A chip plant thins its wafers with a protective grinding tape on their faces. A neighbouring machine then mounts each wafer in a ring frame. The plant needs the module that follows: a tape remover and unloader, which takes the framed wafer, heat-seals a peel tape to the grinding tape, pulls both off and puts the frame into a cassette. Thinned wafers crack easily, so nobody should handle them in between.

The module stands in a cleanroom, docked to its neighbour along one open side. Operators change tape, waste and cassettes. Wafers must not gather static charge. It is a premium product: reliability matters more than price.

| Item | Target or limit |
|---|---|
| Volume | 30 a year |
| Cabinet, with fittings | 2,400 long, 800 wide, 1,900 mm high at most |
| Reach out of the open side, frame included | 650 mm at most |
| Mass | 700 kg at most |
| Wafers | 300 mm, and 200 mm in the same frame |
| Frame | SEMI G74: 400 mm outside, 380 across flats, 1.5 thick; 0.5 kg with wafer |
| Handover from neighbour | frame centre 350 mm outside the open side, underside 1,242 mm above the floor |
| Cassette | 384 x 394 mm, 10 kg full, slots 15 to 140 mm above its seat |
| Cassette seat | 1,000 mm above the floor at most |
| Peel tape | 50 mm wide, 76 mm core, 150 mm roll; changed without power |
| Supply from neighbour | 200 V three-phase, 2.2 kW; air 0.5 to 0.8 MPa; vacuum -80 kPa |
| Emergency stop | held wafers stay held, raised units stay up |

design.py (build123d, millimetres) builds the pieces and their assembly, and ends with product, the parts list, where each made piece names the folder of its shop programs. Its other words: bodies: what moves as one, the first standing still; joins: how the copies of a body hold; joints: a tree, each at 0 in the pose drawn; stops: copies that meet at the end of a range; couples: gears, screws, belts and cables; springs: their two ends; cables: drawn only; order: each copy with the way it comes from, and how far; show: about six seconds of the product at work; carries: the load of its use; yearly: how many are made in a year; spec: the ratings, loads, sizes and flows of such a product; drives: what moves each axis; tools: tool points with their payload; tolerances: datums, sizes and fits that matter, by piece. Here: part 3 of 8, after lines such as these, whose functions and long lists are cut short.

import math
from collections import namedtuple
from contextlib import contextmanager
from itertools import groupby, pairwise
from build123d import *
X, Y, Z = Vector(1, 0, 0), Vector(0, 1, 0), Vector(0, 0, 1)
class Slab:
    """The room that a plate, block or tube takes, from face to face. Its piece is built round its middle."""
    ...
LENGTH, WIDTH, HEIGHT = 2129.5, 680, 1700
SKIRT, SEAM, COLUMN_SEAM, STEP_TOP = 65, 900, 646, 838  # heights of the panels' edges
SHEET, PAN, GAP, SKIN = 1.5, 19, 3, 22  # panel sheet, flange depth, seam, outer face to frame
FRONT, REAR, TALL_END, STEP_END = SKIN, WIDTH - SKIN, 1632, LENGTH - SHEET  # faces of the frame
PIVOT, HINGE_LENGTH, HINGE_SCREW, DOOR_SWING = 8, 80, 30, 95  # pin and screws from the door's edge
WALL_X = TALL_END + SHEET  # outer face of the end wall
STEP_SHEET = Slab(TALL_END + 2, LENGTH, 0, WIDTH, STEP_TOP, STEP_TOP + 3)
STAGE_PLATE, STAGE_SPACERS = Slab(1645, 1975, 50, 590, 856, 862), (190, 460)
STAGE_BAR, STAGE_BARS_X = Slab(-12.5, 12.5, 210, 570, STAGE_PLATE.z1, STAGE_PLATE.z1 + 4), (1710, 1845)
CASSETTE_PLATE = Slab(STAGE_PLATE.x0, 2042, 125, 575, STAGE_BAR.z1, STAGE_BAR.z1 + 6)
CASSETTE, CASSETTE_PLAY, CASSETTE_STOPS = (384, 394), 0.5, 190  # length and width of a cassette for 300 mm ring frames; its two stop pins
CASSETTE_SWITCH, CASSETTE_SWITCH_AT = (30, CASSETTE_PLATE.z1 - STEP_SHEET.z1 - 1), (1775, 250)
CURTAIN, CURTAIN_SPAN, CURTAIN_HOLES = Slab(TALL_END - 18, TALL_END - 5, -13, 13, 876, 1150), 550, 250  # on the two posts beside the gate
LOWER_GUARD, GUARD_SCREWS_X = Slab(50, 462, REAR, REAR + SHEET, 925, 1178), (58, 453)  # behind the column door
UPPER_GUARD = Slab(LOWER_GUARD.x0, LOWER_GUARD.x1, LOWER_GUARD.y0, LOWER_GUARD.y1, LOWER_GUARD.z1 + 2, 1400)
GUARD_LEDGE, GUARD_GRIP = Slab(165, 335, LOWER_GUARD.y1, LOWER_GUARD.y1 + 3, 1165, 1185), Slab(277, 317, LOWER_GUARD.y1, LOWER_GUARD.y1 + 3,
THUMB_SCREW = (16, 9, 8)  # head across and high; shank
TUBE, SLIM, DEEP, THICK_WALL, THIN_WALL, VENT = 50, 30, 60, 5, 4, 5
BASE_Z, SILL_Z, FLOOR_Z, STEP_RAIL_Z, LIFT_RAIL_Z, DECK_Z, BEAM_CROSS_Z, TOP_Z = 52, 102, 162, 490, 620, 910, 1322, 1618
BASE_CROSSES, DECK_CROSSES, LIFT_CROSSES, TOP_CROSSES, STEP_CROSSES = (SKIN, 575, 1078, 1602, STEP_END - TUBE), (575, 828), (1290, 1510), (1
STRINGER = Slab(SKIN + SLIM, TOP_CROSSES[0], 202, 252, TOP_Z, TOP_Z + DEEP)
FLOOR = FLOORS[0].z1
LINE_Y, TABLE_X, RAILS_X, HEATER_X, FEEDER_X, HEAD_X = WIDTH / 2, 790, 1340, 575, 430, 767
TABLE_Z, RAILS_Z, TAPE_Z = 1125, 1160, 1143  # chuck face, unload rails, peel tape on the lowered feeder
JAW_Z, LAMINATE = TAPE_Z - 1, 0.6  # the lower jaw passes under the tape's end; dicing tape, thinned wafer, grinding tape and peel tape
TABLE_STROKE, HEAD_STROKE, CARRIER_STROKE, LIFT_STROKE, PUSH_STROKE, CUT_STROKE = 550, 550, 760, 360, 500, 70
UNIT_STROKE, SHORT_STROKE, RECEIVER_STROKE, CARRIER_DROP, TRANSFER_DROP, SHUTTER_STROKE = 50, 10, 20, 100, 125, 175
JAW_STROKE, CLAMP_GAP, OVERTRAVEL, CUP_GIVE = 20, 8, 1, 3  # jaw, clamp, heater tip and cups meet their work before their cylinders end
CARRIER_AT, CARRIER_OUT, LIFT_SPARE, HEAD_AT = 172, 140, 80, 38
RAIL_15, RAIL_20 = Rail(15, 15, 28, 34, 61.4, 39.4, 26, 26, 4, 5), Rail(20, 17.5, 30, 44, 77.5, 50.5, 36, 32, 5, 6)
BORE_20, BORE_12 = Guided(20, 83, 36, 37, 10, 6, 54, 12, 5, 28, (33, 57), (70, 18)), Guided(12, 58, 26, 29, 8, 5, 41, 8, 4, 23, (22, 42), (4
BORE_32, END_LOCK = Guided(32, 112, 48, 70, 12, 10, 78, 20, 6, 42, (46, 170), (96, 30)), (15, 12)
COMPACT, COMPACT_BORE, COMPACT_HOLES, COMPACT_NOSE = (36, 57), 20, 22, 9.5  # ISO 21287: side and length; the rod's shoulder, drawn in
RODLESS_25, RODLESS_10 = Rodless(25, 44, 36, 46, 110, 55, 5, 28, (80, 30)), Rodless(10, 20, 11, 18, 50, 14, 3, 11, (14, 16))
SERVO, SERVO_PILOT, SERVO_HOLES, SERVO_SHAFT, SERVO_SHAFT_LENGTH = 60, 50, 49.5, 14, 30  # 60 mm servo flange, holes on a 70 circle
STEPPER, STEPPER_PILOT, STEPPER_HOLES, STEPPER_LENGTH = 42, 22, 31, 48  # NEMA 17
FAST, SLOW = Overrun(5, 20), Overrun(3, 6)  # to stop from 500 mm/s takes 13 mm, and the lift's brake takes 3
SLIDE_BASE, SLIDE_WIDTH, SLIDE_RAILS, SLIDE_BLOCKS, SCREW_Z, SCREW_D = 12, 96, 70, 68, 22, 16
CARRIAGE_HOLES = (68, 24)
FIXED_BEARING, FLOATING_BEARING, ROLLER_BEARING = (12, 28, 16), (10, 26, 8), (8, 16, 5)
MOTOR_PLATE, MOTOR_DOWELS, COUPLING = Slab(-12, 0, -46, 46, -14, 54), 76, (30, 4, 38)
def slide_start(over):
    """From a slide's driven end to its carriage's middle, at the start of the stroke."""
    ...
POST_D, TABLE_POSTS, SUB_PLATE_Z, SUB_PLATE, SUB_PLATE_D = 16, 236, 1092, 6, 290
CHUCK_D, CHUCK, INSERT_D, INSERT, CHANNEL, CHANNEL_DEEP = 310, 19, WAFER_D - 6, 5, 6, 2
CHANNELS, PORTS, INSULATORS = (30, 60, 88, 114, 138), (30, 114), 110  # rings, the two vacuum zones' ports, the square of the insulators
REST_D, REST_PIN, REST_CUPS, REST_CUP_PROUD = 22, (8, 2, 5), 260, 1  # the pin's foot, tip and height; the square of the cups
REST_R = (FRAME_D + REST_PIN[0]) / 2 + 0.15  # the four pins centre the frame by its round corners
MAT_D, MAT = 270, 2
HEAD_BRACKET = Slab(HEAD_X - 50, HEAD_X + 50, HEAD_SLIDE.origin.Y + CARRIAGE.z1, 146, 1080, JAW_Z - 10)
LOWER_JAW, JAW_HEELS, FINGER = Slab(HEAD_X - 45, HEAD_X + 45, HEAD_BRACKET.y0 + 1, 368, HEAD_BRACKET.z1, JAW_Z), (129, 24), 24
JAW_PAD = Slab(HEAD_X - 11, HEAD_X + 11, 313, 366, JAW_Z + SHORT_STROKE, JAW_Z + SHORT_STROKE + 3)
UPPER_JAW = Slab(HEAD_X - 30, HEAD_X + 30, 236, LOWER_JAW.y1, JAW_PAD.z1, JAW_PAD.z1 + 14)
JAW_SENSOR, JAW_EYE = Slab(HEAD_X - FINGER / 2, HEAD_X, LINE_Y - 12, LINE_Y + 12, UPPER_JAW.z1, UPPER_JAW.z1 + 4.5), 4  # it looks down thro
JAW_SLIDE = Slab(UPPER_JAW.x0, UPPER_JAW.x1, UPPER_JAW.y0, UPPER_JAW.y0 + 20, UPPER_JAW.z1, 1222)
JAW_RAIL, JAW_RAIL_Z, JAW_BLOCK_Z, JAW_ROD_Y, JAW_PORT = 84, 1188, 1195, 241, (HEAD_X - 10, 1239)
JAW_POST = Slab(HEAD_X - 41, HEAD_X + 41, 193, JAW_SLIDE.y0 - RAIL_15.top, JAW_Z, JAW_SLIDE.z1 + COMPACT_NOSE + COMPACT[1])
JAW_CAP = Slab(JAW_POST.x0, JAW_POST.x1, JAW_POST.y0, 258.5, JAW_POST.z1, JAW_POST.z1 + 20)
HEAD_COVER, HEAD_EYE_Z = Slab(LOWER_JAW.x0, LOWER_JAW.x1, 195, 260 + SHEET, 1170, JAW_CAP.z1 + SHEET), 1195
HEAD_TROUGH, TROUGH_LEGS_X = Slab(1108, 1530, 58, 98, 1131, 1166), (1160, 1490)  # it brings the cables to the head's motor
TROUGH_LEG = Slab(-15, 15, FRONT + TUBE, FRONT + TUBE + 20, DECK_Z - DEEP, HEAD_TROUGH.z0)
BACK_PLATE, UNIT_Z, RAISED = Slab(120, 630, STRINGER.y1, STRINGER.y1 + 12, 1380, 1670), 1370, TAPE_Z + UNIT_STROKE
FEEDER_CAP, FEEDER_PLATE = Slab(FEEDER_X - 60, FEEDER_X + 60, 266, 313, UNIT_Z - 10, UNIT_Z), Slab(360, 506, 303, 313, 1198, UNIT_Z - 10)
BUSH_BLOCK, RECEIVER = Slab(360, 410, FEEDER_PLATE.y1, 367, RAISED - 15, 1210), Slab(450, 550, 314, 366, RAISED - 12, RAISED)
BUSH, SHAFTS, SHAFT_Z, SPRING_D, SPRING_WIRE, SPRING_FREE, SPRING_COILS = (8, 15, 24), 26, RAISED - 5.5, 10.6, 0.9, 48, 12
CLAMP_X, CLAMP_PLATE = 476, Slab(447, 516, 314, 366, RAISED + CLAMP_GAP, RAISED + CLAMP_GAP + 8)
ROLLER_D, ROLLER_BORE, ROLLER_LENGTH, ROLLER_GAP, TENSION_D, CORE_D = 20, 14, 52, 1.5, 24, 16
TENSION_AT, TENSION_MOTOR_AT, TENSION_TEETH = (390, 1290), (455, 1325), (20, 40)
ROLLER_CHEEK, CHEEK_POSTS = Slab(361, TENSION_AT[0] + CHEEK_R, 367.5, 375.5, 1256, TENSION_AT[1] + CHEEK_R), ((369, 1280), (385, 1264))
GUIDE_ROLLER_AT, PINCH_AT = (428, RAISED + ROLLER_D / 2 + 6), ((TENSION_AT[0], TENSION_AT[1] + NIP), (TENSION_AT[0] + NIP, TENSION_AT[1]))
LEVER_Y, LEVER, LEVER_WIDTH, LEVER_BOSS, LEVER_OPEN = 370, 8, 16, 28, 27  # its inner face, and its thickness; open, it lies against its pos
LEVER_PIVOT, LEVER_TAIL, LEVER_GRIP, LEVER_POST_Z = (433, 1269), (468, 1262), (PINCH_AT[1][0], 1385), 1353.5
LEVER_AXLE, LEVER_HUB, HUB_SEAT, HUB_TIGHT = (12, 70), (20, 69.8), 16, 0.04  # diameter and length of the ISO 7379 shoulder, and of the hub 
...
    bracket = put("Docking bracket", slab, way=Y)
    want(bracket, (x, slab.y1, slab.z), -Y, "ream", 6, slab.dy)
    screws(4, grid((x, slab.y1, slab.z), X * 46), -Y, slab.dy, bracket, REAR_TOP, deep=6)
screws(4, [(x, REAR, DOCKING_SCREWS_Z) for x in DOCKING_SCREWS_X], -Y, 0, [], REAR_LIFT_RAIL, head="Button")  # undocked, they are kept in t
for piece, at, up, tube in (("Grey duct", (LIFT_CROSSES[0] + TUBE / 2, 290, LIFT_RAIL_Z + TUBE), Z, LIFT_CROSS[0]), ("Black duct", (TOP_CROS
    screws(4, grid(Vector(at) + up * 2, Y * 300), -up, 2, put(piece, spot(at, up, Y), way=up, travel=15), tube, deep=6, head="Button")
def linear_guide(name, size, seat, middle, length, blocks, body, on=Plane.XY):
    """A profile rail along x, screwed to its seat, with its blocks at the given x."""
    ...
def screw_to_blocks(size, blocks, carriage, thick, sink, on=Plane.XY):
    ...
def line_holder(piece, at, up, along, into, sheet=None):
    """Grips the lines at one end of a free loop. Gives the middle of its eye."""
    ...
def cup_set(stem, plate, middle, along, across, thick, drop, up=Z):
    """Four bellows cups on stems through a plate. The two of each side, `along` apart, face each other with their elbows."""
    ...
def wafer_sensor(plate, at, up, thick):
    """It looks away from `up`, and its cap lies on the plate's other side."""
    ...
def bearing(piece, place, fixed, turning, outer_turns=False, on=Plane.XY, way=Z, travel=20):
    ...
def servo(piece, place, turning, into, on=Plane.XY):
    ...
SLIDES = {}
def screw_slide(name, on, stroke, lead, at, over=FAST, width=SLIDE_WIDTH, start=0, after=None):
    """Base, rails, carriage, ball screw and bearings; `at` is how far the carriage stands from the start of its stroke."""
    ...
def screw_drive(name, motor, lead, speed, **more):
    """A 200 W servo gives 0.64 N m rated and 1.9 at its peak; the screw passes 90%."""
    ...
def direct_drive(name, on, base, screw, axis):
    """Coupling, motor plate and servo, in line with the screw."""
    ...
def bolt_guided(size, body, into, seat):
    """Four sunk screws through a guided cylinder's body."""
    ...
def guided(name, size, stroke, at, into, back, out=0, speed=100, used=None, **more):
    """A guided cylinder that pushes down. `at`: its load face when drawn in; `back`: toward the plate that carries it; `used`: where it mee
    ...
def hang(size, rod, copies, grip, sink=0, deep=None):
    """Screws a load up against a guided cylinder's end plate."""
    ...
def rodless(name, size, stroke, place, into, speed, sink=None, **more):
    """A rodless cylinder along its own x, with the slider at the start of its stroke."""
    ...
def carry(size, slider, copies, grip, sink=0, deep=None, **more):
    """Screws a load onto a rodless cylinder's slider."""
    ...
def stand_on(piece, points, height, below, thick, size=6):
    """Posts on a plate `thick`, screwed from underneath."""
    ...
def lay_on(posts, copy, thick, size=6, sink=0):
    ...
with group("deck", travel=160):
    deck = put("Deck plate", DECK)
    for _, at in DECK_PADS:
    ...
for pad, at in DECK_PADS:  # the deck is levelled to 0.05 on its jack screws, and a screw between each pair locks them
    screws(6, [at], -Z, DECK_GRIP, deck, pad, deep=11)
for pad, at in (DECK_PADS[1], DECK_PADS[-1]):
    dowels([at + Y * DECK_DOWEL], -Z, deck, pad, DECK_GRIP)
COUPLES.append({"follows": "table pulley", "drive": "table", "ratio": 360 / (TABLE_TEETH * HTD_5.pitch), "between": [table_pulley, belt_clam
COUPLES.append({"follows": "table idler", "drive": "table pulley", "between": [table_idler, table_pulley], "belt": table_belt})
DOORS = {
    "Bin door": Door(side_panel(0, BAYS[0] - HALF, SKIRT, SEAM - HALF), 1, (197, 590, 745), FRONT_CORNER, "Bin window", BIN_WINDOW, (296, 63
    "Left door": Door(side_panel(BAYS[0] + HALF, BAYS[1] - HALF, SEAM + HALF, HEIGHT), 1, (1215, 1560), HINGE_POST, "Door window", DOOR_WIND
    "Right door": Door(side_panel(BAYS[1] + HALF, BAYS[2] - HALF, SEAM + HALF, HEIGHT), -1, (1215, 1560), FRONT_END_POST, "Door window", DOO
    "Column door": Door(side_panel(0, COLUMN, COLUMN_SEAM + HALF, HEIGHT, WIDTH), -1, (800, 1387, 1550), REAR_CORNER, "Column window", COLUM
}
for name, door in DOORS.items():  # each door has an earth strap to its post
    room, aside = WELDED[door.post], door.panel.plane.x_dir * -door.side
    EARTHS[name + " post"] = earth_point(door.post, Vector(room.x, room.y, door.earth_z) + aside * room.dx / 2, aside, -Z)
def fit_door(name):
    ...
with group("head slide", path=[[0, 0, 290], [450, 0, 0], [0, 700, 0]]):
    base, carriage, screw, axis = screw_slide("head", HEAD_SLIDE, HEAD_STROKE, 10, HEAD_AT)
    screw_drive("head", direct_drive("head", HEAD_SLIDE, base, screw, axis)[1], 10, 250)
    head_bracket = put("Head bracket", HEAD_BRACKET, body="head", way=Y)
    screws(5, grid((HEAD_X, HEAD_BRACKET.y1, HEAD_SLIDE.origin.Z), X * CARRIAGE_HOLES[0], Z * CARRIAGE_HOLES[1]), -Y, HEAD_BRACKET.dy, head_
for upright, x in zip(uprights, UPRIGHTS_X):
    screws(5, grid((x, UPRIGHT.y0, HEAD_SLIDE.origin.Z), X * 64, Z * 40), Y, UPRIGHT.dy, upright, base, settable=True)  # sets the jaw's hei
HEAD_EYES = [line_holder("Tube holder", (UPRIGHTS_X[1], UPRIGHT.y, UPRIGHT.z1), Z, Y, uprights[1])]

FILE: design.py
# ---- Tape feeder, heater and cutter on the back plate


def idle_roller(name, at, way, carrier, thick):
    """A roller on two bearings. Its shaft stands out along `way` from a plate `thick`."""
    on, body = Plane(spot(at, way)), BODY[carrier]
    with group(name, way, 20):
        shaft = put("Roller shaft", Location(), body=body, on=on)
        with group(name + " with bearings", way, 70):
            roller = put("Roller", (0, 0, ROLLER_GAP), body=name, on=on)
            for z, side in ((ROLLER_GAP, -Z), (ROLLER_GAP + ROLLER_LENGTH - ROLLER_BEARING[2], Z)):
                join("press", roller, bearing("Roller bearing", (0, 0, z), body, name, True, on, side)[0])
        put("Roller clip", (0, 0, ROLLER_GAP + ROLLER_LENGTH + 0.05), body=body, on=on, way=-X, travel=12)
    screws(4, [-Z * thick], Z, thick, carrier, shaft, on=on)
    joint(name, "hinge", body, (on.origin.X, LINE_Y, on.origin.Z), Y)
    return roller


def spring_anchor(x, z, into):
    """A pin for a hook of the nip spring, level with the lever's outer face. Gives its middle."""
    at = Vector(x, LEVER_Y + LEVER, z)
    want(into, at, -Y, "tap", ANCHOR[0], LEVER)
    put("Spring anchor", spot(at, Y), body=BODY[into], way=Y, travel=12)
    return at + Y * (ANCHOR_BASE + ANCHOR[1] / 2)

with group("peeler", path=[[0, 30, 0], [490, 0, 0], [0, 0, -53], [0, 450, 0]]):
    back_plate = put("Back plate", BACK_PLATE)
    UNIT_Y = BACK_PLATE.y1 + BORE_20.thick / 2
    rod = guided("heater", BORE_20, UNIT_STROKE, (HEATER_X, UNIT_Y, UNIT_Z), back_plate, -Y, speed=50, after={"feeder": UNIT_STROKE})
    with group("heater", -Z):
        far_guide = put("Far tape guide", FAR_GUIDE, body="heater")
        tip_rod = guided("heater tip", BORE_12, SHORT_STROKE, (HEATER_X, LINE_Y, HEAT_SHIELD.z1), far_guide, X, speed=50)
        shield = put("Heat shield", HEAT_SHIELD, body="heater tip", way=-Z)
        hang(BORE_12, tip_rod, shield, HEAT_SHIELD.dz, HEAT_SHIELD.dz - 8)  # no screw touches both the hot block and the cylinder
        # The block hangs on one pin over the middle of its tip, so the tip lays itself flat on the wafer, however the back plate leans
        block, at = put("Heater block", HEATER_BLOCK, body="heater rocker", way=-Z), ROCKER_AT - X * HEAT_SHIELD.dx / 2
        want(shield, at, X, "plain", ROCKER_PIN + 0.1, HEAT_SHIELD.dx)
        want(block, ROCKER_AT - X * HEATER_BLOCK.dx / 2, X, "ream", ROCKER_PIN, HEATER_BLOCK.dx)
        join("press", put("Rocker pin", spot(at, X), body="heater rocker", way=-X, travel=30), block)
        joint("heater rocker", "hinge", "heater tip", ROCKER_AT, X, (-ROCK, ROCK), holds_by="load")
        CARTRIDGE_AT, CUT_OUT_AT = Vector(HEATER_X, HEATER_BLOCK.y0, HEATER_BLOCK.z0 + 12), Vector(HEATER_X, HEATER_BLOCK.y1, HEATER_BLOCK.z1 - CUT_OUT[0] / 2)
        want(block, CARTRIDGE_AT, Y, "ream", CARTRIDGE[0], HEATER_BLOCK.dy)
        put("Cartridge heater", spot(CARTRIDGE_AT, Y), body="heater rocker", way=Y, travel=90)
        want(block, CUT_OUT_AT, -Y, "tap", 4, 6)
        put("Heater cut-out", spot(CUT_OUT_AT, Y), body="heater rocker", way=Y, travel=12)
        set_screw(4, 5, CARTRIDGE_AT + Y * HEATER_BLOCK.dy / 2 - X * CARTRIDGE[0] / 2, X, (HEATER_BLOCK.dx - CARTRIDGE[0]) / 2, block)
        EARTHS["heater"] = earth_point(block, (HEATER_BLOCK.x0, HEATER_BLOCK.y1 - 16, HEATER_BLOCK.z1 - 8), -X, Y)
        with group("cutter", -X):
            near_guide = put("Near tape guide", NEAR_GUIDE, body="heater")
            cutter_bar = put("Cutter bar", CUTTER_BAR, body="heater", way=-X)
            screws(4, grid((CUTTER_BAR.x0, LINE_Y, CUTTER_BAR.z), Y * 50), X, CUTTER_BAR.dx, cutter_bar, near_guide, sink=4, deep=6)
            slider = rodless("cutter", RODLESS_10, CUT_STROKE, spot((CUTTER_BAR.x0, LINE_Y, CUTTER_BAR.z), -X, Y), cutter_bar, 200)
            with group("blade", -X):
                holder = put("Blade holder", BLADE_HOLDER, body="cutter")
                blade = put("Blade", (BLADE_X, BLADE_Y, RAISED - 3), body="cutter", way=X)
                # With the cutter at the end of its stroke, a key reaches these screws past the feeder.
                screws(3, grid((BLADE_HOLDER.x0, BLADE_Y, BLADE_CLAMP.z), Z * 8), X, BLADE_CLAMP.x0 - BLADE_HOLDER.x0, [holder, blade], put("Blade clamp", BLADE_CLAMP, body="cutter", way=X))
            carry(RODLESS_10, slider, holder, HOLDER_LEG, 3.5)
            presser = put("Presser", PRESSER, body="heater", way=-Z)
            screws(3, grid((NEAR_GUIDE.x1, LINE_Y, PRESSER.z1 - 6), Y * 50), -X, NEAR_GUIDE.dx, near_guide, presser, sink=5.5, deep=4)
        cap = put("Heater cap", HEATER_CAP, body="heater")
        for guide, slab in ((far_guide, FAR_GUIDE), (near_guide, NEAR_GUIDE)):
            screws(4, grid((slab.x, LINE_Y, HEATER_CAP.z1), Y * 50), -Z, HEATER_CAP.dz, cap, guide, deep=10)
    hang(BORE_20, rod, cap, HEATER_CAP.dz)

    rod = guided("feeder", BORE_20, UNIT_STROKE, (FEEDER_X, UNIT_Y, UNIT_Z), back_plate, -Y)
    cap = put("Feeder cap", FEEDER_CAP, body="feeder", way=-Z)
    hang(BORE_20, rod, cap, FEEDER_CAP.dz, 5.5, 8)
    with group("feeder", -X, 60):
        plate, face, back = put("Feeder plate", FEEDER_PLATE, body="feeder"), FEEDER_PLATE.y1, FEEDER_PLATE.y0
        clamp_rod = guided("tape clamp", BORE_12, SHORT_STROKE, (CLAMP_X, face + BORE_12.thick / 2, CLAMP_PLATE.z1), plate, -Y, used=CLAMP_GAP)
        clamp_plate = put("Clamp plate", CLAMP_PLATE, body="tape clamp", way=-Z)
        hang(BORE_12, clamp_rod, clamp_plate, CLAMP_PLATE.dz, 4.5)
        with group("receiver", -Z):
            bush_block, ends = put("Bush block", BUSH_BLOCK, body="feeder"), grid((BUSH_BLOCK.x0, LINE_Y, SHAFT_Z), Y * SHAFTS)
            for end in ends:
                want(bush_block, end, X, "ream", BUSH[1], BUSH_BLOCK.dx)
                for at, way in ((end, -X), (end + X * (BUSH_BLOCK.dx - BUSH[2]), X)):  # two to a shaft, for the clamp's moment
                    join("glue", put("Ball bush", spot(at, X), body="feeder", way=way), bush_block)  # retaining compound
            want(bush_block, (BUSH_BLOCK.x1, LINE_Y, SHAFT_Z), -X, "ream", 6, 13)
            join("press", put("Stop pin", spot((BUSH_BLOCK.x1 - 10, LINE_Y, SHAFT_Z), X), body="feeder", way=X), bush_block)
            receiver = put("Receiving plate", RECEIVER, body="receiving plate", way=X)
            STOPS.append({"joint": "tape clamp", "at": CLAMP_GAP, "between": [clamp_plate, receiver]})
            for end in ends:
                spring = put("Receiver spring", spot(end + X * BUSH_BLOCK.dx, X), body="feeder", way=-Z)
                SPRINGS.append({"copy": spring, "from": ["feeder", list(end + X * BUSH_BLOCK.dx)], "to": ["receiving plate", [RECEIVER.x0, end.Y, end.Z]]})
                want(receiver, (RECEIVER.x0, end.Y, end.Z), X, "tap", 6, 11)
                put("Receiver shaft", spot(end, X), body="receiving plate", way=-X, travel=110)
        screws(4, grid((BUSH_BLOCK.x, back, BUSH_BLOCK.z1 - 6), X * 36), Y, FEEDER_PLATE.dy, plate, bush_block)
        joint("receiving plate", "slide", "feeder", ends[0] + X * BUSH_BLOCK.dx / 2, -X, (0, RECEIVER_STROKE))
        idle_roller("guide roller", (GUIDE_ROLLER_AT[0], face, GUIDE_ROLLER_AT[1]), Y, plate, FEEDER_PLATE.dy)
        screws(3, grid((TAPE_SENSOR.x, back, TAPE_SENSOR.z), X * 10), Y, FEEDER_PLATE.dy, plate, put("Tape sensor", TAPE_SENSOR, body="feeder", way=Y))
        on = Plane(spot((TENSION_AT[0], face, TENSION_AT[1]), Y))
        join("press", plate, bearing("Roller bearing", (0, 0, -ROLLER_BEARING[2]), "feeder", "tension roller", on=on)[0])
        with group("tension roller", Y, 90):
            core = put("Tension roller", Location(), body="tension roller", on=on)
            sleeve = put("Roller sleeve", (0, 0, ROLLER_GAP), body="tension roller", on=on, travel=60)
            join("glue", core, sleeve)
        with group("roller cheek", Y, 20):  # it carries the roller's second bearing
            cheek = put("Roller cheek", ROLLER_CHEEK, body="feeder")
            join("press", cheek, bearing("Roller bearing", (0, 0, ROLLER_CHEEK.y0 - face), "feeder", "tension roller", on=on, way=-Z)[0])
            posts = put("Cheek post", *(spot((x, face, z), Y) for x, z in CHEEK_POSTS), body="feeder", way=-Y)
            for holder, (x, z) in zip(posts, CHEEK_POSTS):
                screws(5, [(x, ROLLER_CHEEK.y1, z)], -Y, ROLLER_CHEEK.dy, cheek, holder)
        for holder, (x, z) in zip(posts, CHEEK_POSTS):
            screws(5, [(x, back, z)], Y, FEEDER_PLATE.dy, plate, holder)
        TENSION_BELT_Y = back - 10.5
        big = put("Roller pulley", spot((TENSION_AT[0], TENSION_BELT_Y, TENSION_AT[1]), -Y), body="tension roller", way=-Y)
        seat = Plane(spot((TENSION_MOTOR_AT[0], face, TENSION_MOTOR_AT[1]), -Y))
        motor = put_unit(("Tension motor case", Location(), "feeder"), ("Tension motor shaft", Location(), "tension motor"), on=seat, way=-Z)
        want(plate, seat.origin, -Y, "plain", STEPPER_PILOT + 1, FEEDER_PLATE.dy)
        screws(3, grid(Z * FEEDER_PLATE.dy, X * STEPPER_HOLES, Y * STEPPER_HOLES), -Z, FEEDER_PLATE.dy, plate, motor[0], deep=4, settable=True, on=seat)  # tensions the belt
        small = put("Motor pulley", spot((TENSION_MOTOR_AT[0], TENSION_BELT_Y, TENSION_MOTOR_AT[1]), -Y), body="tension motor", way=-Y)
        join("clamp", big, core)
        join("clamp", small, motor[1])
        TENSION_SPAN = seat.origin - on.origin
        belt = put("Tension belt", spot((TENSION_AT[0], TENSION_BELT_Y, TENSION_AT[1]), Y, TENSION_SPAN), body="feeder", in_place="wound")
        joint("tension roller", "hinge", "feeder", on.origin, Y)
        joint("tension motor", "hinge", "feeder", seat.origin, Y)
        COUPLES.append({"follows": "tension motor", "drive": "tension roller", "between": [small, big], "belt": belt})
        drive("tension roller", motor, 0.8, 1.0, 720)
        # Both pinch rollers hang on one lever, whose spring pulls with 37 N and follows the sleeve's wear. With 20 N on the knob the nips
        # open 12 and 21 mm, and a new tape is laid in edgewise from the column door, round the sleeve and under the guide roller.
        pivot = Vector(LEVER_PIVOT[0], face, LEVER_PIVOT[1])
        with group("pinch lever", Y, 80):
            lever = put("Pinch lever", (pivot.X, LEVER_Y, pivot.Z), body="pinch lever")
            want(lever, (pivot.X, LEVER_Y, pivot.Z), Y, "ream", HUB_SEAT, LEVER)
            join("press", put("Lever hub", spot(pivot, Y), body="pinch lever", way=-Y, travel=20), lever)
            for name, (x, z) in zip(("upper pinch roller", "side pinch roller"), PINCH_AT):
                COUPLES.append({"follows": name, "drive": "tension roller", "between": [idle_roller(name, (x, LEVER_Y, z), -Y, lever, LEVER), sleeve], "friction": True})
            at = Vector(LEVER_GRIP[0], LEVER_Y, LEVER_GRIP[1])
            screws(6, [at], Y, LEVER, lever, put("Lever knob", spot(at + Y * LEVER, Y), body="pinch lever", way=Y), deep=8)
            low = spring_anchor(*LEVER_TAIL, lever) + Z * ANCHOR[0] / 2
        want(plate, pivot, -Y, "tap", 10, FEEDER_PLATE.dy)
        put("Lever axle", spot(pivot, Y), body="feeder", way=Y, travel=90)
        at = Vector(LEVER_TAIL[0], face, LEVER_POST_Z)
        holder = put("Lever post", spot(at, Y), body="feeder", way=Y)
        screws(5, [at - Y * FEEDER_PLATE.dy], Y, FEEDER_PLATE.dy, plate, holder)
        high = spring_anchor(at.X, at.Z, holder) - Z * ANCHOR[0] / 2
        SPRINGS.append({"copy": put("Nip spring", low, body="feeder", way=X, travel=20), "from": ["feeder", list(high)], "to": ["pinch lever", list(low)]})
        joint("pinch lever", "hinge", "feeder", (pivot.X, LINE_Y, pivot.Z), Y, (0, LEVER_OPEN))
        STOPS.append({"joint": "pinch lever", "at": LEVER_OPEN, "between": [lever, holder]})
    screws(5, grid((FEEDER_X, FEEDER_PLATE.y, FEEDER_CAP.z1), X * 104), -Z, FEEDER_CAP.dz, cap, plate)

    on = Plane(spot((REEL_AT[0], BACK_PLATE.y1, REEL_AT[1]), Y))
    spindle = put("Reel spindle", Location(), on=on)
    screws(8, [(0, 0, -BACK_PLATE.dy)], Z, BACK_PLATE.dy, back_plate, spindle, on=on)
    # Drag brake: the spring presses the felt on the hub, and the hub on the knob, with 13 N; that holds 150 N mm, or 2 N on the tape.
    # With knob and hub off, the washer rises 1.4 to the circlip, and stays on its neck and its pin.
    at = Vector(BRAKE_PIN[0], 0, SPINDLE_NECK - 3 - BRAKE_PIN[1])
    want(back_plate, (at.X, 0, 0), -Z, "ream", 6, BACK_PLATE.dy, on=on)
    join("press", put("Brake pin", at, on=on), back_plate)
    spring = put("Brake spring", Location(), on=on, travel=110)
    SPRINGS.append({"copy": spring, "from": ["frame", list(on.origin)], "to": ["frame", list(on.from_local_coords(Z * BRAKE_FITTED))]})
    washer, felt = put("Brake washer", Z * BRAKE_FITTED, on=on, travel=70), put("Brake felt", Z * (BRAKE_FITTED + BRAKE_WASHER[1]), on=on, travel=70)
    want(washer, (at.X, 0, BRAKE_FITTED), Z, "plain", 6.2, BRAKE_WASHER[1], on=on)
    join("glue", felt, washer)
    put("Brake clip", Z * (CLIP_Z + CLIP_GROOVE[1] - CLIP[0]), on=on, travel=70)
    hub = put("Reel hub", (0, 0, SPINDLE_NECK), body="reel", on=on, travel=70)
    # The roll is pushed on by hand, size on size; the hub's flange and the knob's disc shut it in
    join("press", hub, put("Peel tape roll", spot((REEL_AT[0], LINE_Y - TAPE_WIDTH / 2, REEL_AT[1]), Y), body="reel", way=Y, travel=70))
    want(spindle, (0, 0, SPINDLE_NECK + HUB_LENGTH), -Z, "tap", 8, 14, on=on)
    put("Reel knob", (0, 0, SPINDLE_NECK + HUB_LENGTH), on=on, travel=20)
    joint("reel", "hinge", "frame", (REEL_AT[0], LINE_Y, REEL_AT[1]), Y, holds_by=[felt, hub])
for x in (BACK_PLATE.x - 170, BACK_PLATE.x + 170):
    screws(5, grid((x, BACK_PLATE.y1, STRINGER.z), X * 110, Z * 26), -Y, BACK_PLATE.dy, back_plate, TOP_STRINGER, deep=8, settable=True)

# ---- Unloader: the lift carries the rails and the pusher down to the cassette's slots
with group("lift", travel=20):
    base, carriage, screw, axis = screw_slide("lift", LIFT_SLIDE, LIFT_STROKE, 5, LIFT_STROKE - LIFT_SPARE, SLOW, LIFT_WIDTH, LIFT_FOOT.z1 - LIFT_SLIDE.origin.Z, {"carrier lift": -CARRIER_DROP})
    SCREW_AT = Vector(axis.origin.X, axis.origin.Y, LIFT_PULLEY_Z - 14)
    MOTOR_AT = Vector(LIFT_MOTOR_X, SCREW_AT.Y, SCREW_AT.Z)
    pulley = put("Lift pulley", spot(SCREW_AT, -Z), body="lift screw", way=-Z)
    cheek = put("Lift cheek", LIFT_CHEEK, way=-Y)
    screws(5, [(LIFT_CHEEK.x, REAR, z) for z in (795, 983, 1171)], -Y, SLIDE_BASE, base, cheek)
    foot = put("Lift foot", LIFT_FOOT, way=-Z)
    screws(6, [(SCREW_AT.X + x, REAR - SLIDE_BASE / 2, LIFT_FOOT.z0) for x in (-55, 0, 55)], Z, LIFT_FOOT.dz, foot, base, sink=6.5, deep=15)
    screws(5, [(LIFT_CHEEK.x, LIFT_CHEEK.y0 + 10, LIFT_FOOT.z0)], Z, LIFT_FOOT.dz, foot, cheek, sink=5.5)
    with group("lift motor"):
        housing = put("Belt housing", BELT_HOUSING)
        plate = put("Lift motor plate", LIFT_MOTOR_PLATE)
        screws(4, grid((MOTOR_AT.X, MOTOR_AT.Y, LIFT_MOTOR_PLATE.z1), X * (SERVO + 8), Y * 36), -Z, LIFT_MOTOR_PLATE.dz, plate, housing, deep=6)
        motor = servo("Brake servo", spot((MOTOR_AT.X, MOTOR_AT.Y, LIFT_MOTOR_PLATE.z1), -Z), "lift motor", plate)
        motor_pulley = put("Lift motor pulley", spot(MOTOR_AT, -Z), body="lift motor", way=-Z)
    screws(5, grid((BELT_HOUSING.x, BELT_HOUSING.y, BELT_HOUSING.z1), X * (BELT_HOUSING.dx - HOUSING_WALL), Y * (BELT_HOUSING.dy - HOUSING_WALL)), -Z, BELT_HOUSING.dz, housing, foot, settable=True)  # tensions the belt
    join("clamp", pulley, screw)
    join("clamp", motor_pulley, motor[1])
    belt = put("Lift belt", spot(MOTOR_AT), in_place="wound")
    joint("lift motor", "hinge", "frame", MOTOR_AT + Z * 30, Z)
    COUPLES.append({"follows": "lift motor", "drive": "lift screw", "between": [motor_pulley, pulley], "belt": belt})
    screw_drive("lift", motor, 5, 50, brake=True)
    arm_block = put("Arm block", ARM_BLOCK, body="lift", way=-Y)
    screws(5, grid((ARM_BLOCK.x, ARM_BLOCK.y0, place_of(carriage).position.Z), Z * CARRIAGE_HOLES[0], X * CARRIAGE_HOLES[1]), Y, ARM_BLOCK.dy, arm_block, carriage, sink=21, deep=6)
    arms = []
    for slab, way in ((ARM, X), (ARM.moved(x=ARM_BLOCK.dx + ARM.dx), -X)):
        arms.append((put("Lift arm", slab, body="lift", way=-way), slab))
        for z in (-38, 38):
            screws(5, grid(Vector(slab.x, ARM_BLOCK.y, ARM_BLOCK.z + z) - way * ARM.dx / 2, Y * 24, Z * 36), way, ARM.dx, arms[-1][0], arm_block)
for tube, x in zip(LIFT_CROSS, (LIFT_CROSSES[0] + 25, LIFT_CROSSES[1] + 37)):
    screws(5, [(x, y, LIFT_FOOT.z1) for y in (532, 575)], -Z, LIFT_FOOT.dz, foot, tube, deep=8, settable=True)
screws(4, grid((CHAIN_ANCHOR.x, CHAIN_ANCHOR.y1, CHAIN_ANCHOR.z), Z * 20), -Y, CHAIN_ANCHOR.dy, put("Chain anchor", CHAIN_ANCHOR, way=Y), base, deep=9)
with group("bed", path=[[0, 0, 35], [0, -74, 0], [700, 0, 0]]):
    bed = put("Bed plate", BED, body="lift")
    wafer_sensor(bed, FRAME_SENSOR_AT, -Z, BED.dz)  # it sees that a frame lies on the rails
    slider = rodless("pusher", PUSHER, PUSH_STROKE, Pos(PUSHER_AT), bed, 200, sink=15, after={"lifter": LIFTER_STROKE, "lift": -250, "shutter": SHUTTER_STROKE})
    pusher_foot = put("Pusher foot", PUSHER_FOOT, body="pusher")
    carry(PUSHER, slider, pusher_foot, PUSHER_FOOT.dz, deep=6)
    mast = put("Pusher mast", MAST, body="pusher")
    with group("pusher arm"):  # it reaches in to the line of work, over the sunken lifter
        arm, finger = put("Pusher arm", Z * MAST.z1 + Vector(MAST.x, MAST.y), body="pusher"), put("Pusher finger", PUSH_FINGER, body="pusher", way=-Z)
        screws(4, grid((PUSH_FINGER.x - 4, LINE_Y, PUSH_FINGER.z0), X * 16), Z, PUSH_FINGER.dz, finger, arm, sink=4, deep=6)
    screws(4, grid((MAST.x, MAST.y, MAST.z1 + PUSH_ARM[1]), X * 16), -Z, PUSH_ARM[1] + MAST.dz, [arm, mast], pusher_foot, deep=7)
    bed_cheek = put("Bed cheek", BED_CHEEK, body="lift")
    screws(5, grid((BED_CHEEK.x, BED_CHEEK.y, BED.z0), X * 120), Z, BED.dz, bed, bed_cheek)
    shelf = put("Valve shelf", VALVE_SHELF, body="lift")
    screws(4, [(BED_CHEEK.x + x, BED_CHEEK.y, VALVE_SHELF.z1) for x in (-65, 0, 45)], -Z, VALVE_SHELF.dz, shelf, bed_cheek, sink=4)
    mount("Valve block", Pos(VALVES_AT), shelf)
    POST_HEIGHT = UNLOAD_RAIL.z0 - BED.z1
    for way, on_shelf in ((1, ()), (-1, RAIL_POSTS_X[:2])):
        y = LINE_Y - way * (LINE_Y - UNLOAD_RAIL.y0 - (UNLOAD_RAIL.dy - LEDGE) / 2)
        posts = [stand_on("Rail post", [(x, y, BED.z1)], POST_HEIGHT, bed, BED.dz, 5)[0] for x in RAIL_POSTS_X if x not in on_shelf]
        guide = put("Unload rail", spot((UNLOAD_RAIL.x, LINE_Y - way * (LINE_Y - UNLOAD_RAIL.y), UNLOAD_RAIL.z), Z, X * way), body="lift")
        lay_on(posts, guide, UNLOAD_RAIL.dz, 5, 9)
        for x in on_shelf:
            screws(5, [(x, y, UNLOAD_RAIL.z1)], -Z, UNLOAD_RAIL.dz, guide, shelf, sink=9, deep=6)
for arm, slab in arms:
    screws(5, [(slab.x, y, BED.z1) for y in ARM_SCREWS_Y], -Z, BED.dz, bed, arm)
with group("lifter cylinder", path=[[0, 0, -75], [0, 400, 0]]):
    mast, seat = put("Lifter mast", LIFTER_MAST, body="lifter"), Plane(LIFTER_ROD + Z * LIFTER_STROKE, x_dir=-X, z_dir=Z)
    piece = f"Guided cylinder {BORE_20.bore}x{LIFTER_STROKE}"
    cylinder = put_unit((piece + " body", Location(), "lifter"), (piece + " rod", -Z * LIFTER_STROKE, "lift"), on=seat, way=-Y, travel=30)
    bolt_guided(BORE_20, cylinder[0], mast, seat)
    with group("lifter bracket", path=[[0, 0, -5], [60, 0, 0]]):
        lifter_foot, leg = put("Lifter foot", LIFTER_FOOT, body="lift"), put("Lifter leg", LIFTER_LEG, body="lift")
        screws(5, grid((LIFTER_LEG.x, LIFTER_LEG.y, LIFTER_FOOT.z0), X * 30), Z, LIFTER_FOOT.dz, lifter_foot, leg)
        hanger = put("Lifter hanger", LIFTER_HANGER, body="lift", way=Y)
        screws(5, grid((LIFTER_LEG.x, LIFTER_HANGER.y1, LIFTER_HANGER.z0 + 18), X * 32), -Y, LIFTER_HANGER.dy, hanger, leg)
    hang(BORE_20, cylinder[1], lifter_foot, LIFTER_FOOT.dz)
screws(5, [(LIFTER_HANGER.x + x, LIFTER_HANGER.y, BED.z1) for x in (-70, 0, 70)], -Z, BED.dz, bed, hanger)

with group("lifter tiers", travel=60):
    plate, middle = put("Lifter plate", LIFTER_PLATE, body="lifter"), Vector(RAILS_X, LINE_Y, LIFTER_PLATE.z1)
    posts = stand_on("Lifter post", grid(middle, Y * LIFTER_CUPS[1]), LIFTER_TOP.z0 - LIFTER_PLATE.z1, plate, LIFTER_PLATE.dz, 4)
    top = put("Lifter top plate", LIFTER_TOP, body="lifter")  # it steadies the stems, and carries the vacuum blocks
    lay_on(posts, top, LIFTER_TOP.dz, 4)
    for at in grid(middle + Z * (LIFTER_TOP.z1 - middle.Z), X * LIFTER_CUPS[0], Y * LIFTER_CUPS[1]):
        want(top, at, -Z, "plain", 10.5, LIFTER_TOP.dz)
    cup_set("Cup stem", plate, middle, X * LIFTER_CUPS[0], Y * LIFTER_CUPS[1], HAND, STEM_DROP, -Z)
    for at in VACUUM_BLOCKS:
        mount("Vacuum block", Pos(at), top)
screws(5, grid((LIFTER_MAST.x, LIFTER_MAST.y, LIFTER_PLATE.z1), X * 60), -Z, LIFTER_PLATE.dz, plate, mast)
joint("lifter", "slide", "lift", seat.origin + Z * (BORE_20.plate + BORE_20.gap + 10), -Z, (0, LIFTER_STROKE))
air_drive("lifter", cylinder[::-1], BORE_20.bore, 100)

# ---- Trough for the head's cables
legs = put("Trough leg", *(TROUGH_LEG.moved(x=x) for x in TROUGH_LEGS_X), way=Y, travel=20)
for leg, x in zip(legs, TROUGH_LEGS_X):
    screws(5, grid((x, TROUGH_LEG.y1, DECK_Z - DEEP / 2), Z * 32), -Y, TROUGH_LEG.dy, leg, FRONT_DECK_RAIL, deep=10)
trough = put("Head trough", (HEAD_TROUGH.x, HEAD_TROUGH.y, HEAD_TROUGH.z0))
for leg, x in zip(legs, TROUGH_LEGS_X):
    screws(4, grid((x, TROUGH_LEG.y, HEAD_TROUGH.z0 + SHEET), X * 16), -Z, SHEET, trough, leg, deep=8.5, head="Button")

# ---- Chuck and jaws
CHUCK_Z, SUB_TOP = TABLE_Z - CHUCK, SUB_PLATE_Z + SUB_PLATE
with group("chuck"):
    chuck = put("Chuck", (TABLE_X, LINE_Y, CHUCK_Z), body="table")
    EARTHS["chuck"] = earth_point(chuck, (TABLE_X, LINE_Y + (MAT_D + CHUCK_D) / 4, CHUCK_Z), -Z, -X)
    # At 80 C the chuck outgrows the ceramic by 0.14 in radius, which strains the 1 mm bed of silicone by 14%.
    # When the bed has cured, insert and rim are ground flat together, to 0.01.
    bedding = put("Insert bed", (TABLE_X, LINE_Y, TABLE_Z - INSERT), body="table", in_place="poured")
    join("glue", bedding, put("Porous insert", (TABLE_X, LINE_Y, TABLE_Z - INSERT), body="table"))
    join("glue", chuck, bedding, put("Heating mat", (TABLE_X, LINE_Y, CHUCK_Z - MAT), body="table", way=-Z))
    for r in PORTS:
        at = Vector(TABLE_X, LINE_Y + r, CHUCK_Z)
        want(chuck, at, Z, "tap", 5, CHUCK)
        put("Vacuum fitting", spot(at, -Z), body="table", way=-Z, travel=10)
    points = grid((TABLE_X, LINE_Y, SUB_TOP), X * INSULATORS, Y * INSULATORS)
    insulators = put("Insulating spacer", *points, body="table", way=-Z)
    sub_plate = put("Sub plate", (TABLE_X, LINE_Y, SUB_PLATE_Z), body="table", way=-Z)
    for insulator, point in zip(insulators, points):
        screws(4, [point - Z * SUB_PLATE], Z, CHUCK_Z - SUB_PLATE_Z, [sub_plate, insulator], chuck, deep=7)
    middle, REST_DROP = Vector(TABLE_X, LINE_Y, SUB_TOP), TABLE_Z + REST_CUP_PROUD - SUB_TOP
    stand_on("Frame rest", [middle + place.position for place in PolarLocations(REST_R, 4, 45).local_locations], TABLE_Z - SUB_TOP, sub_plate, SUB_PLATE, 5)
    cup_set("Rest stem", sub_plate, middle, X * REST_CUPS, Y * REST_CUPS, SUB_PLATE, REST_DROP, -Z)  # they draw the frame down on its rests
lay_on(table_posts, sub_plate, SUB_PLATE)
with group("jaws"):
    lower_jaw, jaw_post = put("Lower jaw", LOWER_JAW, body="head"), put("Jaw post", JAW_POST, body="head")
    screws(5, [(HEAD_X + x, JAW_POST.y, LOWER_JAW.z0) for x in (-32, -12, 12, 32)], Z, LOWER_JAW.dz, lower_jaw, jaw_post, sink=5.5, deep=12)
    on = Plane((HEAD_X, JAW_POST.y1, JAW_RAIL_Z), x_dir=-Z, z_dir=Y)  # a profile rail takes the moment of the grip, and the cylinder only pushes
    blocks = linear_guide("Jaw", RAIL_15, jaw_post, (0, 0, 0), JAW_RAIL, [JAW_RAIL_Z - JAW_BLOCK_Z], "jaw", on)
    with group("upper jaw", Y, 160):
        upper_jaw, pad = put("Upper jaw", UPPER_JAW, body="jaw"), put("Jaw pad", JAW_PAD, body="jaw", way=-Z)
        join("glue", pad, upper_jaw)
        slide = put("Jaw slide", JAW_SLIDE, body="jaw")
        screws(5, [(HEAD_X + x, JAW_SLIDE.y, UPPER_JAW.z0) for x in (-22, 0, 22)], Z, UPPER_JAW.dz, upper_jaw, slide, sink=5.5, deep=8)
        at = Vector(JAW_SENSOR.x, LINE_Y, JAW_SENSOR.z1)
        screws(3, grid(at, Y * 16), -Z, JAW_SENSOR.dz, put("Jaw sensor", JAW_SENSOR, body="jaw"), upper_jaw, sink=3)
        for copy, slab in ((upper_jaw, UPPER_JAW), (pad, JAW_PAD), (lower_jaw, LOWER_JAW)):
            want(copy, (at.X, at.Y, slab.z1), -Z, "plain", JAW_EYE, slab.dz)
    screw_to_blocks(RAIL_15, blocks, slide, JAW_SLIDE.dy, 8.5, on)
    at = Vector(HEAD_X, JAW_ROD_Y, JAW_SLIDE.z1)
    want(slide, at, -Z, "tap", 6, 10)
    cylinder = put_unit(("Compact cylinder body", at + Z * COMPACT_NOSE, "head"), ("Compact cylinder rod", at, "jaw"))
    cap = put("Jaw cap", JAW_CAP, body="head")
    screws(5, [(HEAD_X + x, JAW_POST.y, JAW_CAP.z1) for x in (-30, 0, 30)], -Z, JAW_CAP.dz, cap, jaw_post, sink=15.5, deep=12)
    screws(5, grid((HEAD_X, JAW_ROD_Y, JAW_CAP.z1), X * COMPACT_HOLES, Y * COMPACT_HOLES), -Z, JAW_CAP.dz, cap, cylinder[0], sink=15.5, deep=8, settable=True)
    joint("jaw", "slide", "head", on.from_local_coords((JAW_RAIL_Z - JAW_BLOCK_Z, 0, RAIL_15.height / 2)), -Z, (0, SHORT_STROKE))
    air_drive("jaw", cylinder, COMPACT_BORE, 100)
    STOPS.append({"joint": "jaw", "at": SHORT_STROKE, "between": [pad, lower_jaw]})
    want(jaw_post, (JAW_PORT[0], JAW_POST.y0, JAW_PORT[1]), Y, "plain", 12, JAW_POST.dy)
    HEAD_EYES.append(line_holder("Tube holder", (HEAD_X + 25, JAW_POST.y0, HEAD_EYE_Z), -Y, X, jaw_post))
    cover = put("Head cover", spot((HEAD_X, HEAD_COVER.y1, HEAD_COVER.z), -Y, X), body="head", travel=140)
    screws(4, grid((HEAD_X, JAW_POST.y1 + 7, HEAD_COVER.z1), X * 56), -Z, SHEET, cover, cap, head="Button")
screws(6, [(HEAD_X + x, HEAD_BRACKET.y, JAW_Z) for x in (-18, 0, 18)], -Z, LOWER_JAW.dz, lower_jaw, head_bracket, deep=15)

# ---- Hands, transfer and carrier
TRANSFER_ROD = Vector(HANGER.x, HANGER.y0 - BORE_32.thick / 2, TRANSFER_HAND_Z)
TRANSFER_SLIDE = spot((HANGER.x + (RAILS_X - TABLE_X) / 2, REAR_SLIM, TOP_Z + DEEP / 2), -Y, X)
slider = rodless("transfer", RODLESS_25, RAILS_X - TABLE_X, TRANSFER_SLIDE, REAR_TOP, 300, after={"carrier lift": -CARRIER_DROP, "carrier": CARRIER_STROKE - CARRIER_AT, "head": HEAD_STROKE - HEAD_AT})
with group("transfer", path=[[0, -20, 0], [300, 0, 0], [0, 0, -62], [0, 700, 0]]):
    hanger = put("Hanger", HANGER, body="transfer")
    rod = guided("transfer lift", BORE_32, TRANSFER_DROP, TRANSFER_ROD, hanger, Y, speed=200, after={"head": HEAD_STROKE - HEAD_AT})
    TRANSFER_EYES = [line_holder("Bundle holder", (HANGER.x, HANGER.y0, 1582), -Y, X, hanger)]
    with group("transfer hand", -Z):
        plate = put("Transfer hand", TRANSFER_HAND, body="transfer lift")
        arm = put("Transfer arm", TRANSFER_HAND - Z * TRANSFER_ARM, body="transfer lift", way=-Z)
        screws(5, grid(TRANSFER_HAND + Vector((ARM_GRIP[0] + ARM_GRIP[1]) / 2, 0, HAND), X * ARM_HOLES[0], Y * ARM_HOLES[1]), -Z, HAND, plate, arm, deep=12)
        cup_set("Long stem", plate, TRANSFER_HAND, Y * TRANSFER_CUPS[1], X * TRANSFER_CUPS[0], HAND, LONG_DROP)
        for x in HAND_SENSORS:
            wafer_sensor(plate, TRANSFER_HAND + X * x, Z, HAND)
    hang(BORE_32, rod, arm, TRANSFER_ARM)
carry(RODLESS_25, slider, hanger, HANGER.dy, settable=True)
with group("loop bracket"):
    bracket = put("Loop bracket", LOOP_BRACKET)
    TRANSFER_EYES.insert(0, line_holder("Bundle holder", (LOOP_BRACKET.x, HANGER.y0 - EYE, LOOP_BRACKET.z0), -Z, X, bracket))
for tube, y in ((TOP_STRINGER, STRINGER.y), (REAR_TOP, REAR - SLIM / 2)):
    screws(4, grid((LOOP_BRACKET.x, y, LOOP_BRACKET.z1), X * 16), -Z, LOOP_BRACKET.dz, bracket, tube, deep=5, head="Button")

CARRIER_Y = CARRIER_SLIDE.origin.Y + slide_start(FAST) + CARRIER_AT
CARRIER_ROD = Vector(CARRIER_SLIDE.origin.X - SADDLE.z1 - BORE_20.thick / 2, CARRIER_Y, CARRIER_HAND_Z + HAND)
with group("carrier", path=[[0, 0, 40], [-40, 0, 0], [0, 1200, 0]]):
    on, u = CARRIER_SLIDE, slide_start(FAST) + CARRIER_AT
    base, carriage, screw, axis = screw_slide("carrier", on, CARRIER_STROKE, 20, CARRIER_AT, after={"carrier lift": -CARRIER_DROP})
    motor_plate, motor = direct_drive("carrier", on, base, screw, axis)
    screw_drive("carrier", motor, 20, 500)
    BEAM = SLIDES["Carrier"][0]
    wings = [put("Wing", slab, body="carrier", on=on) for slab in (WING.moved(x=u), WING.moved(x=u, y=-2 * WING.y))]
    for wing, way in zip(wings, (-Y, Y)):
        screws(4, grid(Vector(u, 0, 36) - way * WING.y1, X * 14), way, WING.dy, wing, carriage, sink=4.5, on=on)
    END_CAP = Slab(BEAM, BEAM + 10, -TROUGH[0] / 2, TROUGH[0] / 2, -SLIDE_BASE - SHEET, MOTOR_PLATE.z1)
    end_cap = put("Beam end cap", END_CAP, on=on, way=X)
    screws(5, grid((END_CAP.x1, 0, -SLIDE_BASE / 2), Y * 84), -X, END_CAP.dx, end_cap, base, sink=5.5, deep=12, on=on)
    BEAM_COVER = Slab(MOTOR_PLATE.x0, END_CAP.x1, -SLIDE_WIDTH / 2, SLIDE_WIDTH / 2, MOTOR_PLATE.z1, MOTOR_PLATE.z1 + 3)
    cover = put("Beam cover", BEAM_COVER, on=on)
    for into, x in ((motor_plate, MOTOR_PLATE.x), (end_cap, END_CAP.x)):
        screws(3, grid((x, 0, BEAM_COVER.z1), Y * 26), -Z, BEAM_COVER.dz, cover, into, deep=3 if into == motor_plate else 5, head="Button", on=on)
    saddle = put("Saddle", SADDLE.moved(x=u), body="carrier", on=on)
    for wing, y in zip(wings, (WING.y, -WING.y)):
        screws(4, grid((u, y, SADDLE.z1), X * 70), -Z, SADDLE.dz, saddle, wing, sink=4.5, on=on)
    mount("Vacuum switch", spot((u + SWITCH_AT[0], SWITCH_AT[1], SADDLE.z1), x=Y), saddle, on)
    rod = guided("carrier lift", BORE_20, CARRIER_DROP, CARRIER_ROD + Z * CARRIER_DROP, saddle, X, CARRIER_DROP, 200)
    with group("carrier hand", -Z):
        plate = put("Carrier hand", CARRIER_HAND, body="carrier lift")
        cup_set("Cup stem", plate, CARRIER_HAND, X * CARRIER_CUPS[0], Y * CARRIER_CUPS[1], HAND, STEM_DROP)
        FILTERS = grid(CARRIER_HAND, Vector(2 * FILTERS_X, CARRIER_CUPS[1]))
        for at, way in zip(FILTERS, (X, -X)):  # each side's two cups draw through a filter, which hangs under the plate
            want(plate, at, Z, "plain", CLEARANCE[6], HAND)
            put("Vacuum filter", spot(at, Z, way), body="carrier lift", way=-Z)
            put("Nut M6", at + Z * HAND, body="carrier lift", travel=20)
    hang(BORE_20, rod, plate, HAND)
    trough = put("Beam trough", (BEAM / 2, 0, -SLIDE_BASE - SHEET), on=on, way=-Z, travel=50)
    screws(4, [(x, 0, -SLIDE_BASE - SHEET) for x in (25, 600, BEAM - 60)], Z, SHEET, trough, base, head="Button", on=on)
    angles = [put("Beam angle", BEAM_ANGLE.moved(y=y), way=X) for y in BEAM_ANGLES_Y]
    for angle, y in zip(angles, BEAM_ANGLES_Y):
        screws(5, grid((BEAM_ANGLE.x0 + ANGLE_WALL, y, on.origin.Z), Y * 80, Z * 40), -X, ANGLE_WALL + SHEET, [angle, trough], base, deep=11.5)
for angle, y in zip(angles, BEAM_ANGLES_Y):
    screws(5, grid((TALL_END - 36, y, BEAM_ANGLE.z0 + ANGLE_WALL), Y * 70), -Z, ANGLE_WALL, angle, BEAM_CROSS, deep=8, settable=True)
CARRIER_EYES = [line_holder("Bundle holder", (BEAM_ANGLE.x0, LOOP_Y, on.origin.Z), X, Y, base, trough)]
arm = put("Loop arm", LOOP_ARM.moved(x=u), body="carrier", on=on, way=-Y, travel=20)
screws(4, grid((u, LOOP_ARM.y0, WING.z1 - 10), X * 26), Y, LOOP_ARM.dy, arm, wings[1], deep=7, on=on)
CARRIER_EYES.append(line_holder("Bundle holder", (CARRIER_EYES[0].X, CARRIER_Y, on.origin.Z - LOOP_ARM.y0), Z, Y, arm))

# ---- Ionising blower, aimed at the table. Its tilt is set once, by two knobs, and is drawn as fixed
with group("ioniser", -Z, 20):
    ion_box = put("Ioniser supply", ION_BOX)
    ion_plate = put("Ioniser plate", ION_PLATE)
    screws(4, grid((ION_BOX.x, ION_BOX.y, ION_PLATE.z1), X * 80, Y * 100), -Z, ION_PLATE.dz, ion_plate, ion_box)
    YOKE_TOP = Vector(ION_PIVOT[0], LINE_Y + 10, ION_BOX.z0)
    yoke = put("Ioniser yoke", spot(YOKE_TOP, -Z), way=-Z)
    screws(4, grid(YOKE_TOP - Z * YOKE, Y * 80), Z, YOKE, yoke, ion_box, head="Button")
    pivot = Vector(YOKE_TOP.X, YOKE_TOP.Y, ION_PIVOT[1])
    blower = put("Ionising blower", spot(pivot, Y) * Rot(0, 0, ION_TILT), way=-Z, travel=100)
    for way in (Y, -Y):
        at = pivot - way * (ION_SIZE[1] / 2 + YOKE)
        want(yoke, at, way, "plain", CLEARANCE[6], YOKE)
        want(blower, at + way * YOKE, way, "tap", 6, 8)
        put("Ioniser knob", spot(at, -way), way=-way, travel=15)
screws(5, grid((ION_PLATE.x, STRINGER.y, ION_PLATE.z0), X * 90), Z, ION_PLATE.dz, ion_plate, TOP_STRINGER, deep=10)

# ---- Waste bin
with group("bin", -Y, BIN.y1):
    bottom = put("Bin bottom", Slab(BIN.x0, BIN.x1, BIN.y0, BIN.y1, BIN.z0, BIN.z0 + SHEET), body="bin")
    front = put("Bin front", spot((BIN.x, BIN.y0, BIN.z + SHEET / 2), Y, -X), body="bin")
    back = put("Bin back", spot((BIN.x, BIN.y1, BIN.z + SHEET / 2), -Y, X), body="bin")
    band = put("Bin band", Slab(BIN.x0 + 4, BIN.x1 - 4, BIN.y0 - SHEET, BIN.y0, BIN.z1 - BIN_BAND, BIN.z1), body="bin", way=-Y)
    join("weld", front, bottom, back, band)
    join("weld", back, bottom)
    for x, way in ((BIN_PATCH.x, X), (2 * BIN.x - BIN_PATCH.x, -X)):
        join("weld", put("Bin patch", spot((x, BIN_PATCH.y, BIN_PATCH.z), Z, way), body="bin", way=-Y), band)
    join("snap", put("Bin pull", spot((BIN.x, BIN.y0, BIN_PULL_Z), Y, Z), body="bin", way=-Y), front)
joint("bin", "slide", "frame", (BIN.x, BIN.y, FLOOR), -Y, (0, BIN.dy), comes_out=True, lifts_off=True, after={"bin door": DOOR_SWING})

# ---- Step top and cassette plate
with group("step top", path=[[0, 0, 10], [40, 0, 0]]):
    step_sheet = put("Step sheet", STEP_SHEET)
    at = Vector(*CASSETTE_SWITCH_AT, STEP_SHEET.z1)
    screws(4, grid(at + Z * 3, X * (CASSETTE_SWITCH[0] + UNIT_FOOT)), -Z, 3, put("Cassette switch", at), step_sheet, deep=5)
    want(step_sheet, at, -Z, "plain", 10, STEP_SHEET.dz)
    points = grid((STAGE_PLATE.x, STAGE_PLATE.y, STEP_SHEET.z1), X * STAGE_SPACERS[0], Y * STAGE_SPACERS[1])
    spacers = put("Plate spacer", *points)
    stage_plate = put("Stage plate", STAGE_PLATE)
    for copy, at in zip(spacers, points):
        screws(4, [(at.X, at.Y, STAGE_PLATE.z1)], -Z, STAGE_PLATE.z1 - STEP_SHEET.z1, [stage_plate, copy], step_sheet, sink=4)
    bars = put("Stage bar", *(STAGE_BAR.moved(x=x) for x in STAGE_BARS_X))
    cassette_plate = put("Cassette plate", CASSETTE_PLATE)
    for copy, slab in ((stage_plate, STAGE_PLATE), (cassette_plate, CASSETTE_PLATE)):
        want(copy, (*CASSETTE_SWITCH_AT, slab.z1), -Z, "plain", CASSETTE_SWITCH[0] + 2, slab.dz)
    for way in (Y, -Y):  # two pins behind the cassette take the push
        at = Vector(CASSETTE_PLATE.x0 + CASSETTE[0] + 3, LINE_Y, CASSETTE_PLATE.z0) + way * CASSETTE_STOPS / 2
        want(cassette_plate, at + Z * CASSETTE_PLATE.dz, -Z, "ream", 6, CASSETTE_PLATE.dz)
        join("press", put("Dowel", at, travel=20), cassette_plate)
    for bar, x in zip(bars, STAGE_BARS_X):
        screws(4, grid((x, STAGE_BAR.y, CASSETTE_PLATE.z1), Y * 240), -Z, CASSETTE_PLATE.z1 - STAGE_PLATE.z1, [cassette_plate, bar], stage_plate, sink=4, deep=6)
for tube, x in zip(STEP_TOP_CROSS, STEP_CROSSES):
    screws(4, grid((x + SLIM / 2, LINE_Y, STEP_SHEET.z1), Y * 540), -Z, STEP_SHEET.dz, step_sheet, tube, head="Button")
want(stage_plate, (STEP_CROSSES[0] + SLIM / 2, LINE_Y - 270, STAGE_PLATE.z1), -Z, "plain", 9, STAGE_PLATE.dz)  # a driver reaches one of these screws through it

# ---- Guards behind the column door. The upper one stands behind a ledge, and comes off by hand for a change of tape
for name, slab, fitting, fitting_slab, screws_z in (("Lower guard", LOWER_GUARD, "Guard ledge", GUARD_LEDGE, GUARD_LEDGE.z0 + 5), ("Upper guard", UPPER_GUARD, "Guard grip", GUARD_GRIP, GUARD_GRIP.z0 + 9)):
    with group(name.lower(), path=[[0, 0, 8], [0, 40, 0]]):
        guard = put(name, slab)
        nuts = clinch_nuts(3, grid((fitting_slab.x, slab.y1, screws_z), X * (fitting_slab.dx - 20)), -Y, SHEET, guard)
        screw_to_nuts(3, nuts, -Y, fitting_slab.dy, put(fitting, fitting_slab, way=Y), SHEET)
    for x, tube in zip(GUARD_SCREWS_X, (REAR_CORNER, CATCH_POST)):
        points = grid((x, slab.y1, slab.z - 10), Z * (slab.dz - 90))
        if name == "Lower guard":
            screws(4, points, -Y, SHEET, guard, tube, head="Button")
            continue
        for at in points:
            want(guard, at, -Y, "plain", CLEARANCE[4], SHEET)
            want(tube, at - Y * SHEET, -Y, "tap", 4, THUMB_SCREW[2] - SHEET)
        put("Thumb screw", *(spot(at, Y) for at in points), way=Y, travel=15)

# ---- Doors
for name in DOORS:
    fit_door(name)

put("Lead plug", *(spot(at, way, Y) for at, way in LEAD_PLUGS), way=Y)  # undocked, they hang on their leads
put("Loom connector", *(spot(at, way) for at, way in CONNECTORS), way=Y)

# ---- Light curtain
for piece, way, tube in (("Curtain receiver", Y, FRONT_END_POST), ("Curtain sender", -Y, REAR_UPPER_POST)):
    at = Vector(CURTAIN.x, LINE_Y, CURTAIN.z) - way * CURTAIN_SPAN / 2
    curtain = put(piece, spot(at, Z, way.cross(Z)), way=X)
    screws(4, grid(at + way * CURTAIN.dy / 2, Z * CURTAIN_HOLES), -way, CURTAIN.dy, curtain, tube, sink=6.5, deep=6)

# ---- Fixed panels
STEP_END_PANEL = Panel(Plane((LENGTH, WIDTH / 2, (SKIRT + STEP_TOP) / 2), x_dir=-Y, z_dir=-X), WIDTH, STEP_TOP - SKIRT)
END_WALL = Panel(Plane((WALL_X, WIDTH / 2, (STEP_SHEET.z1 + HEIGHT) / 2 + 0.25), x_dir=-Y, z_dir=-X), WIDTH, HEIGHT - STEP_SHEET.z1 - 0.5)
sheet = put("Step end panel", STEP_END_PANEL.plane.location, way=X, travel=70)
for tube, y in zip(STEP_CORNERS, (FRONT + SLIM / 2, REAR - SLIM / 2)):
    screws(4, [(LENGTH, y, z) for z in (150, 730)], -X, SHEET, sheet, tube, head="Button")
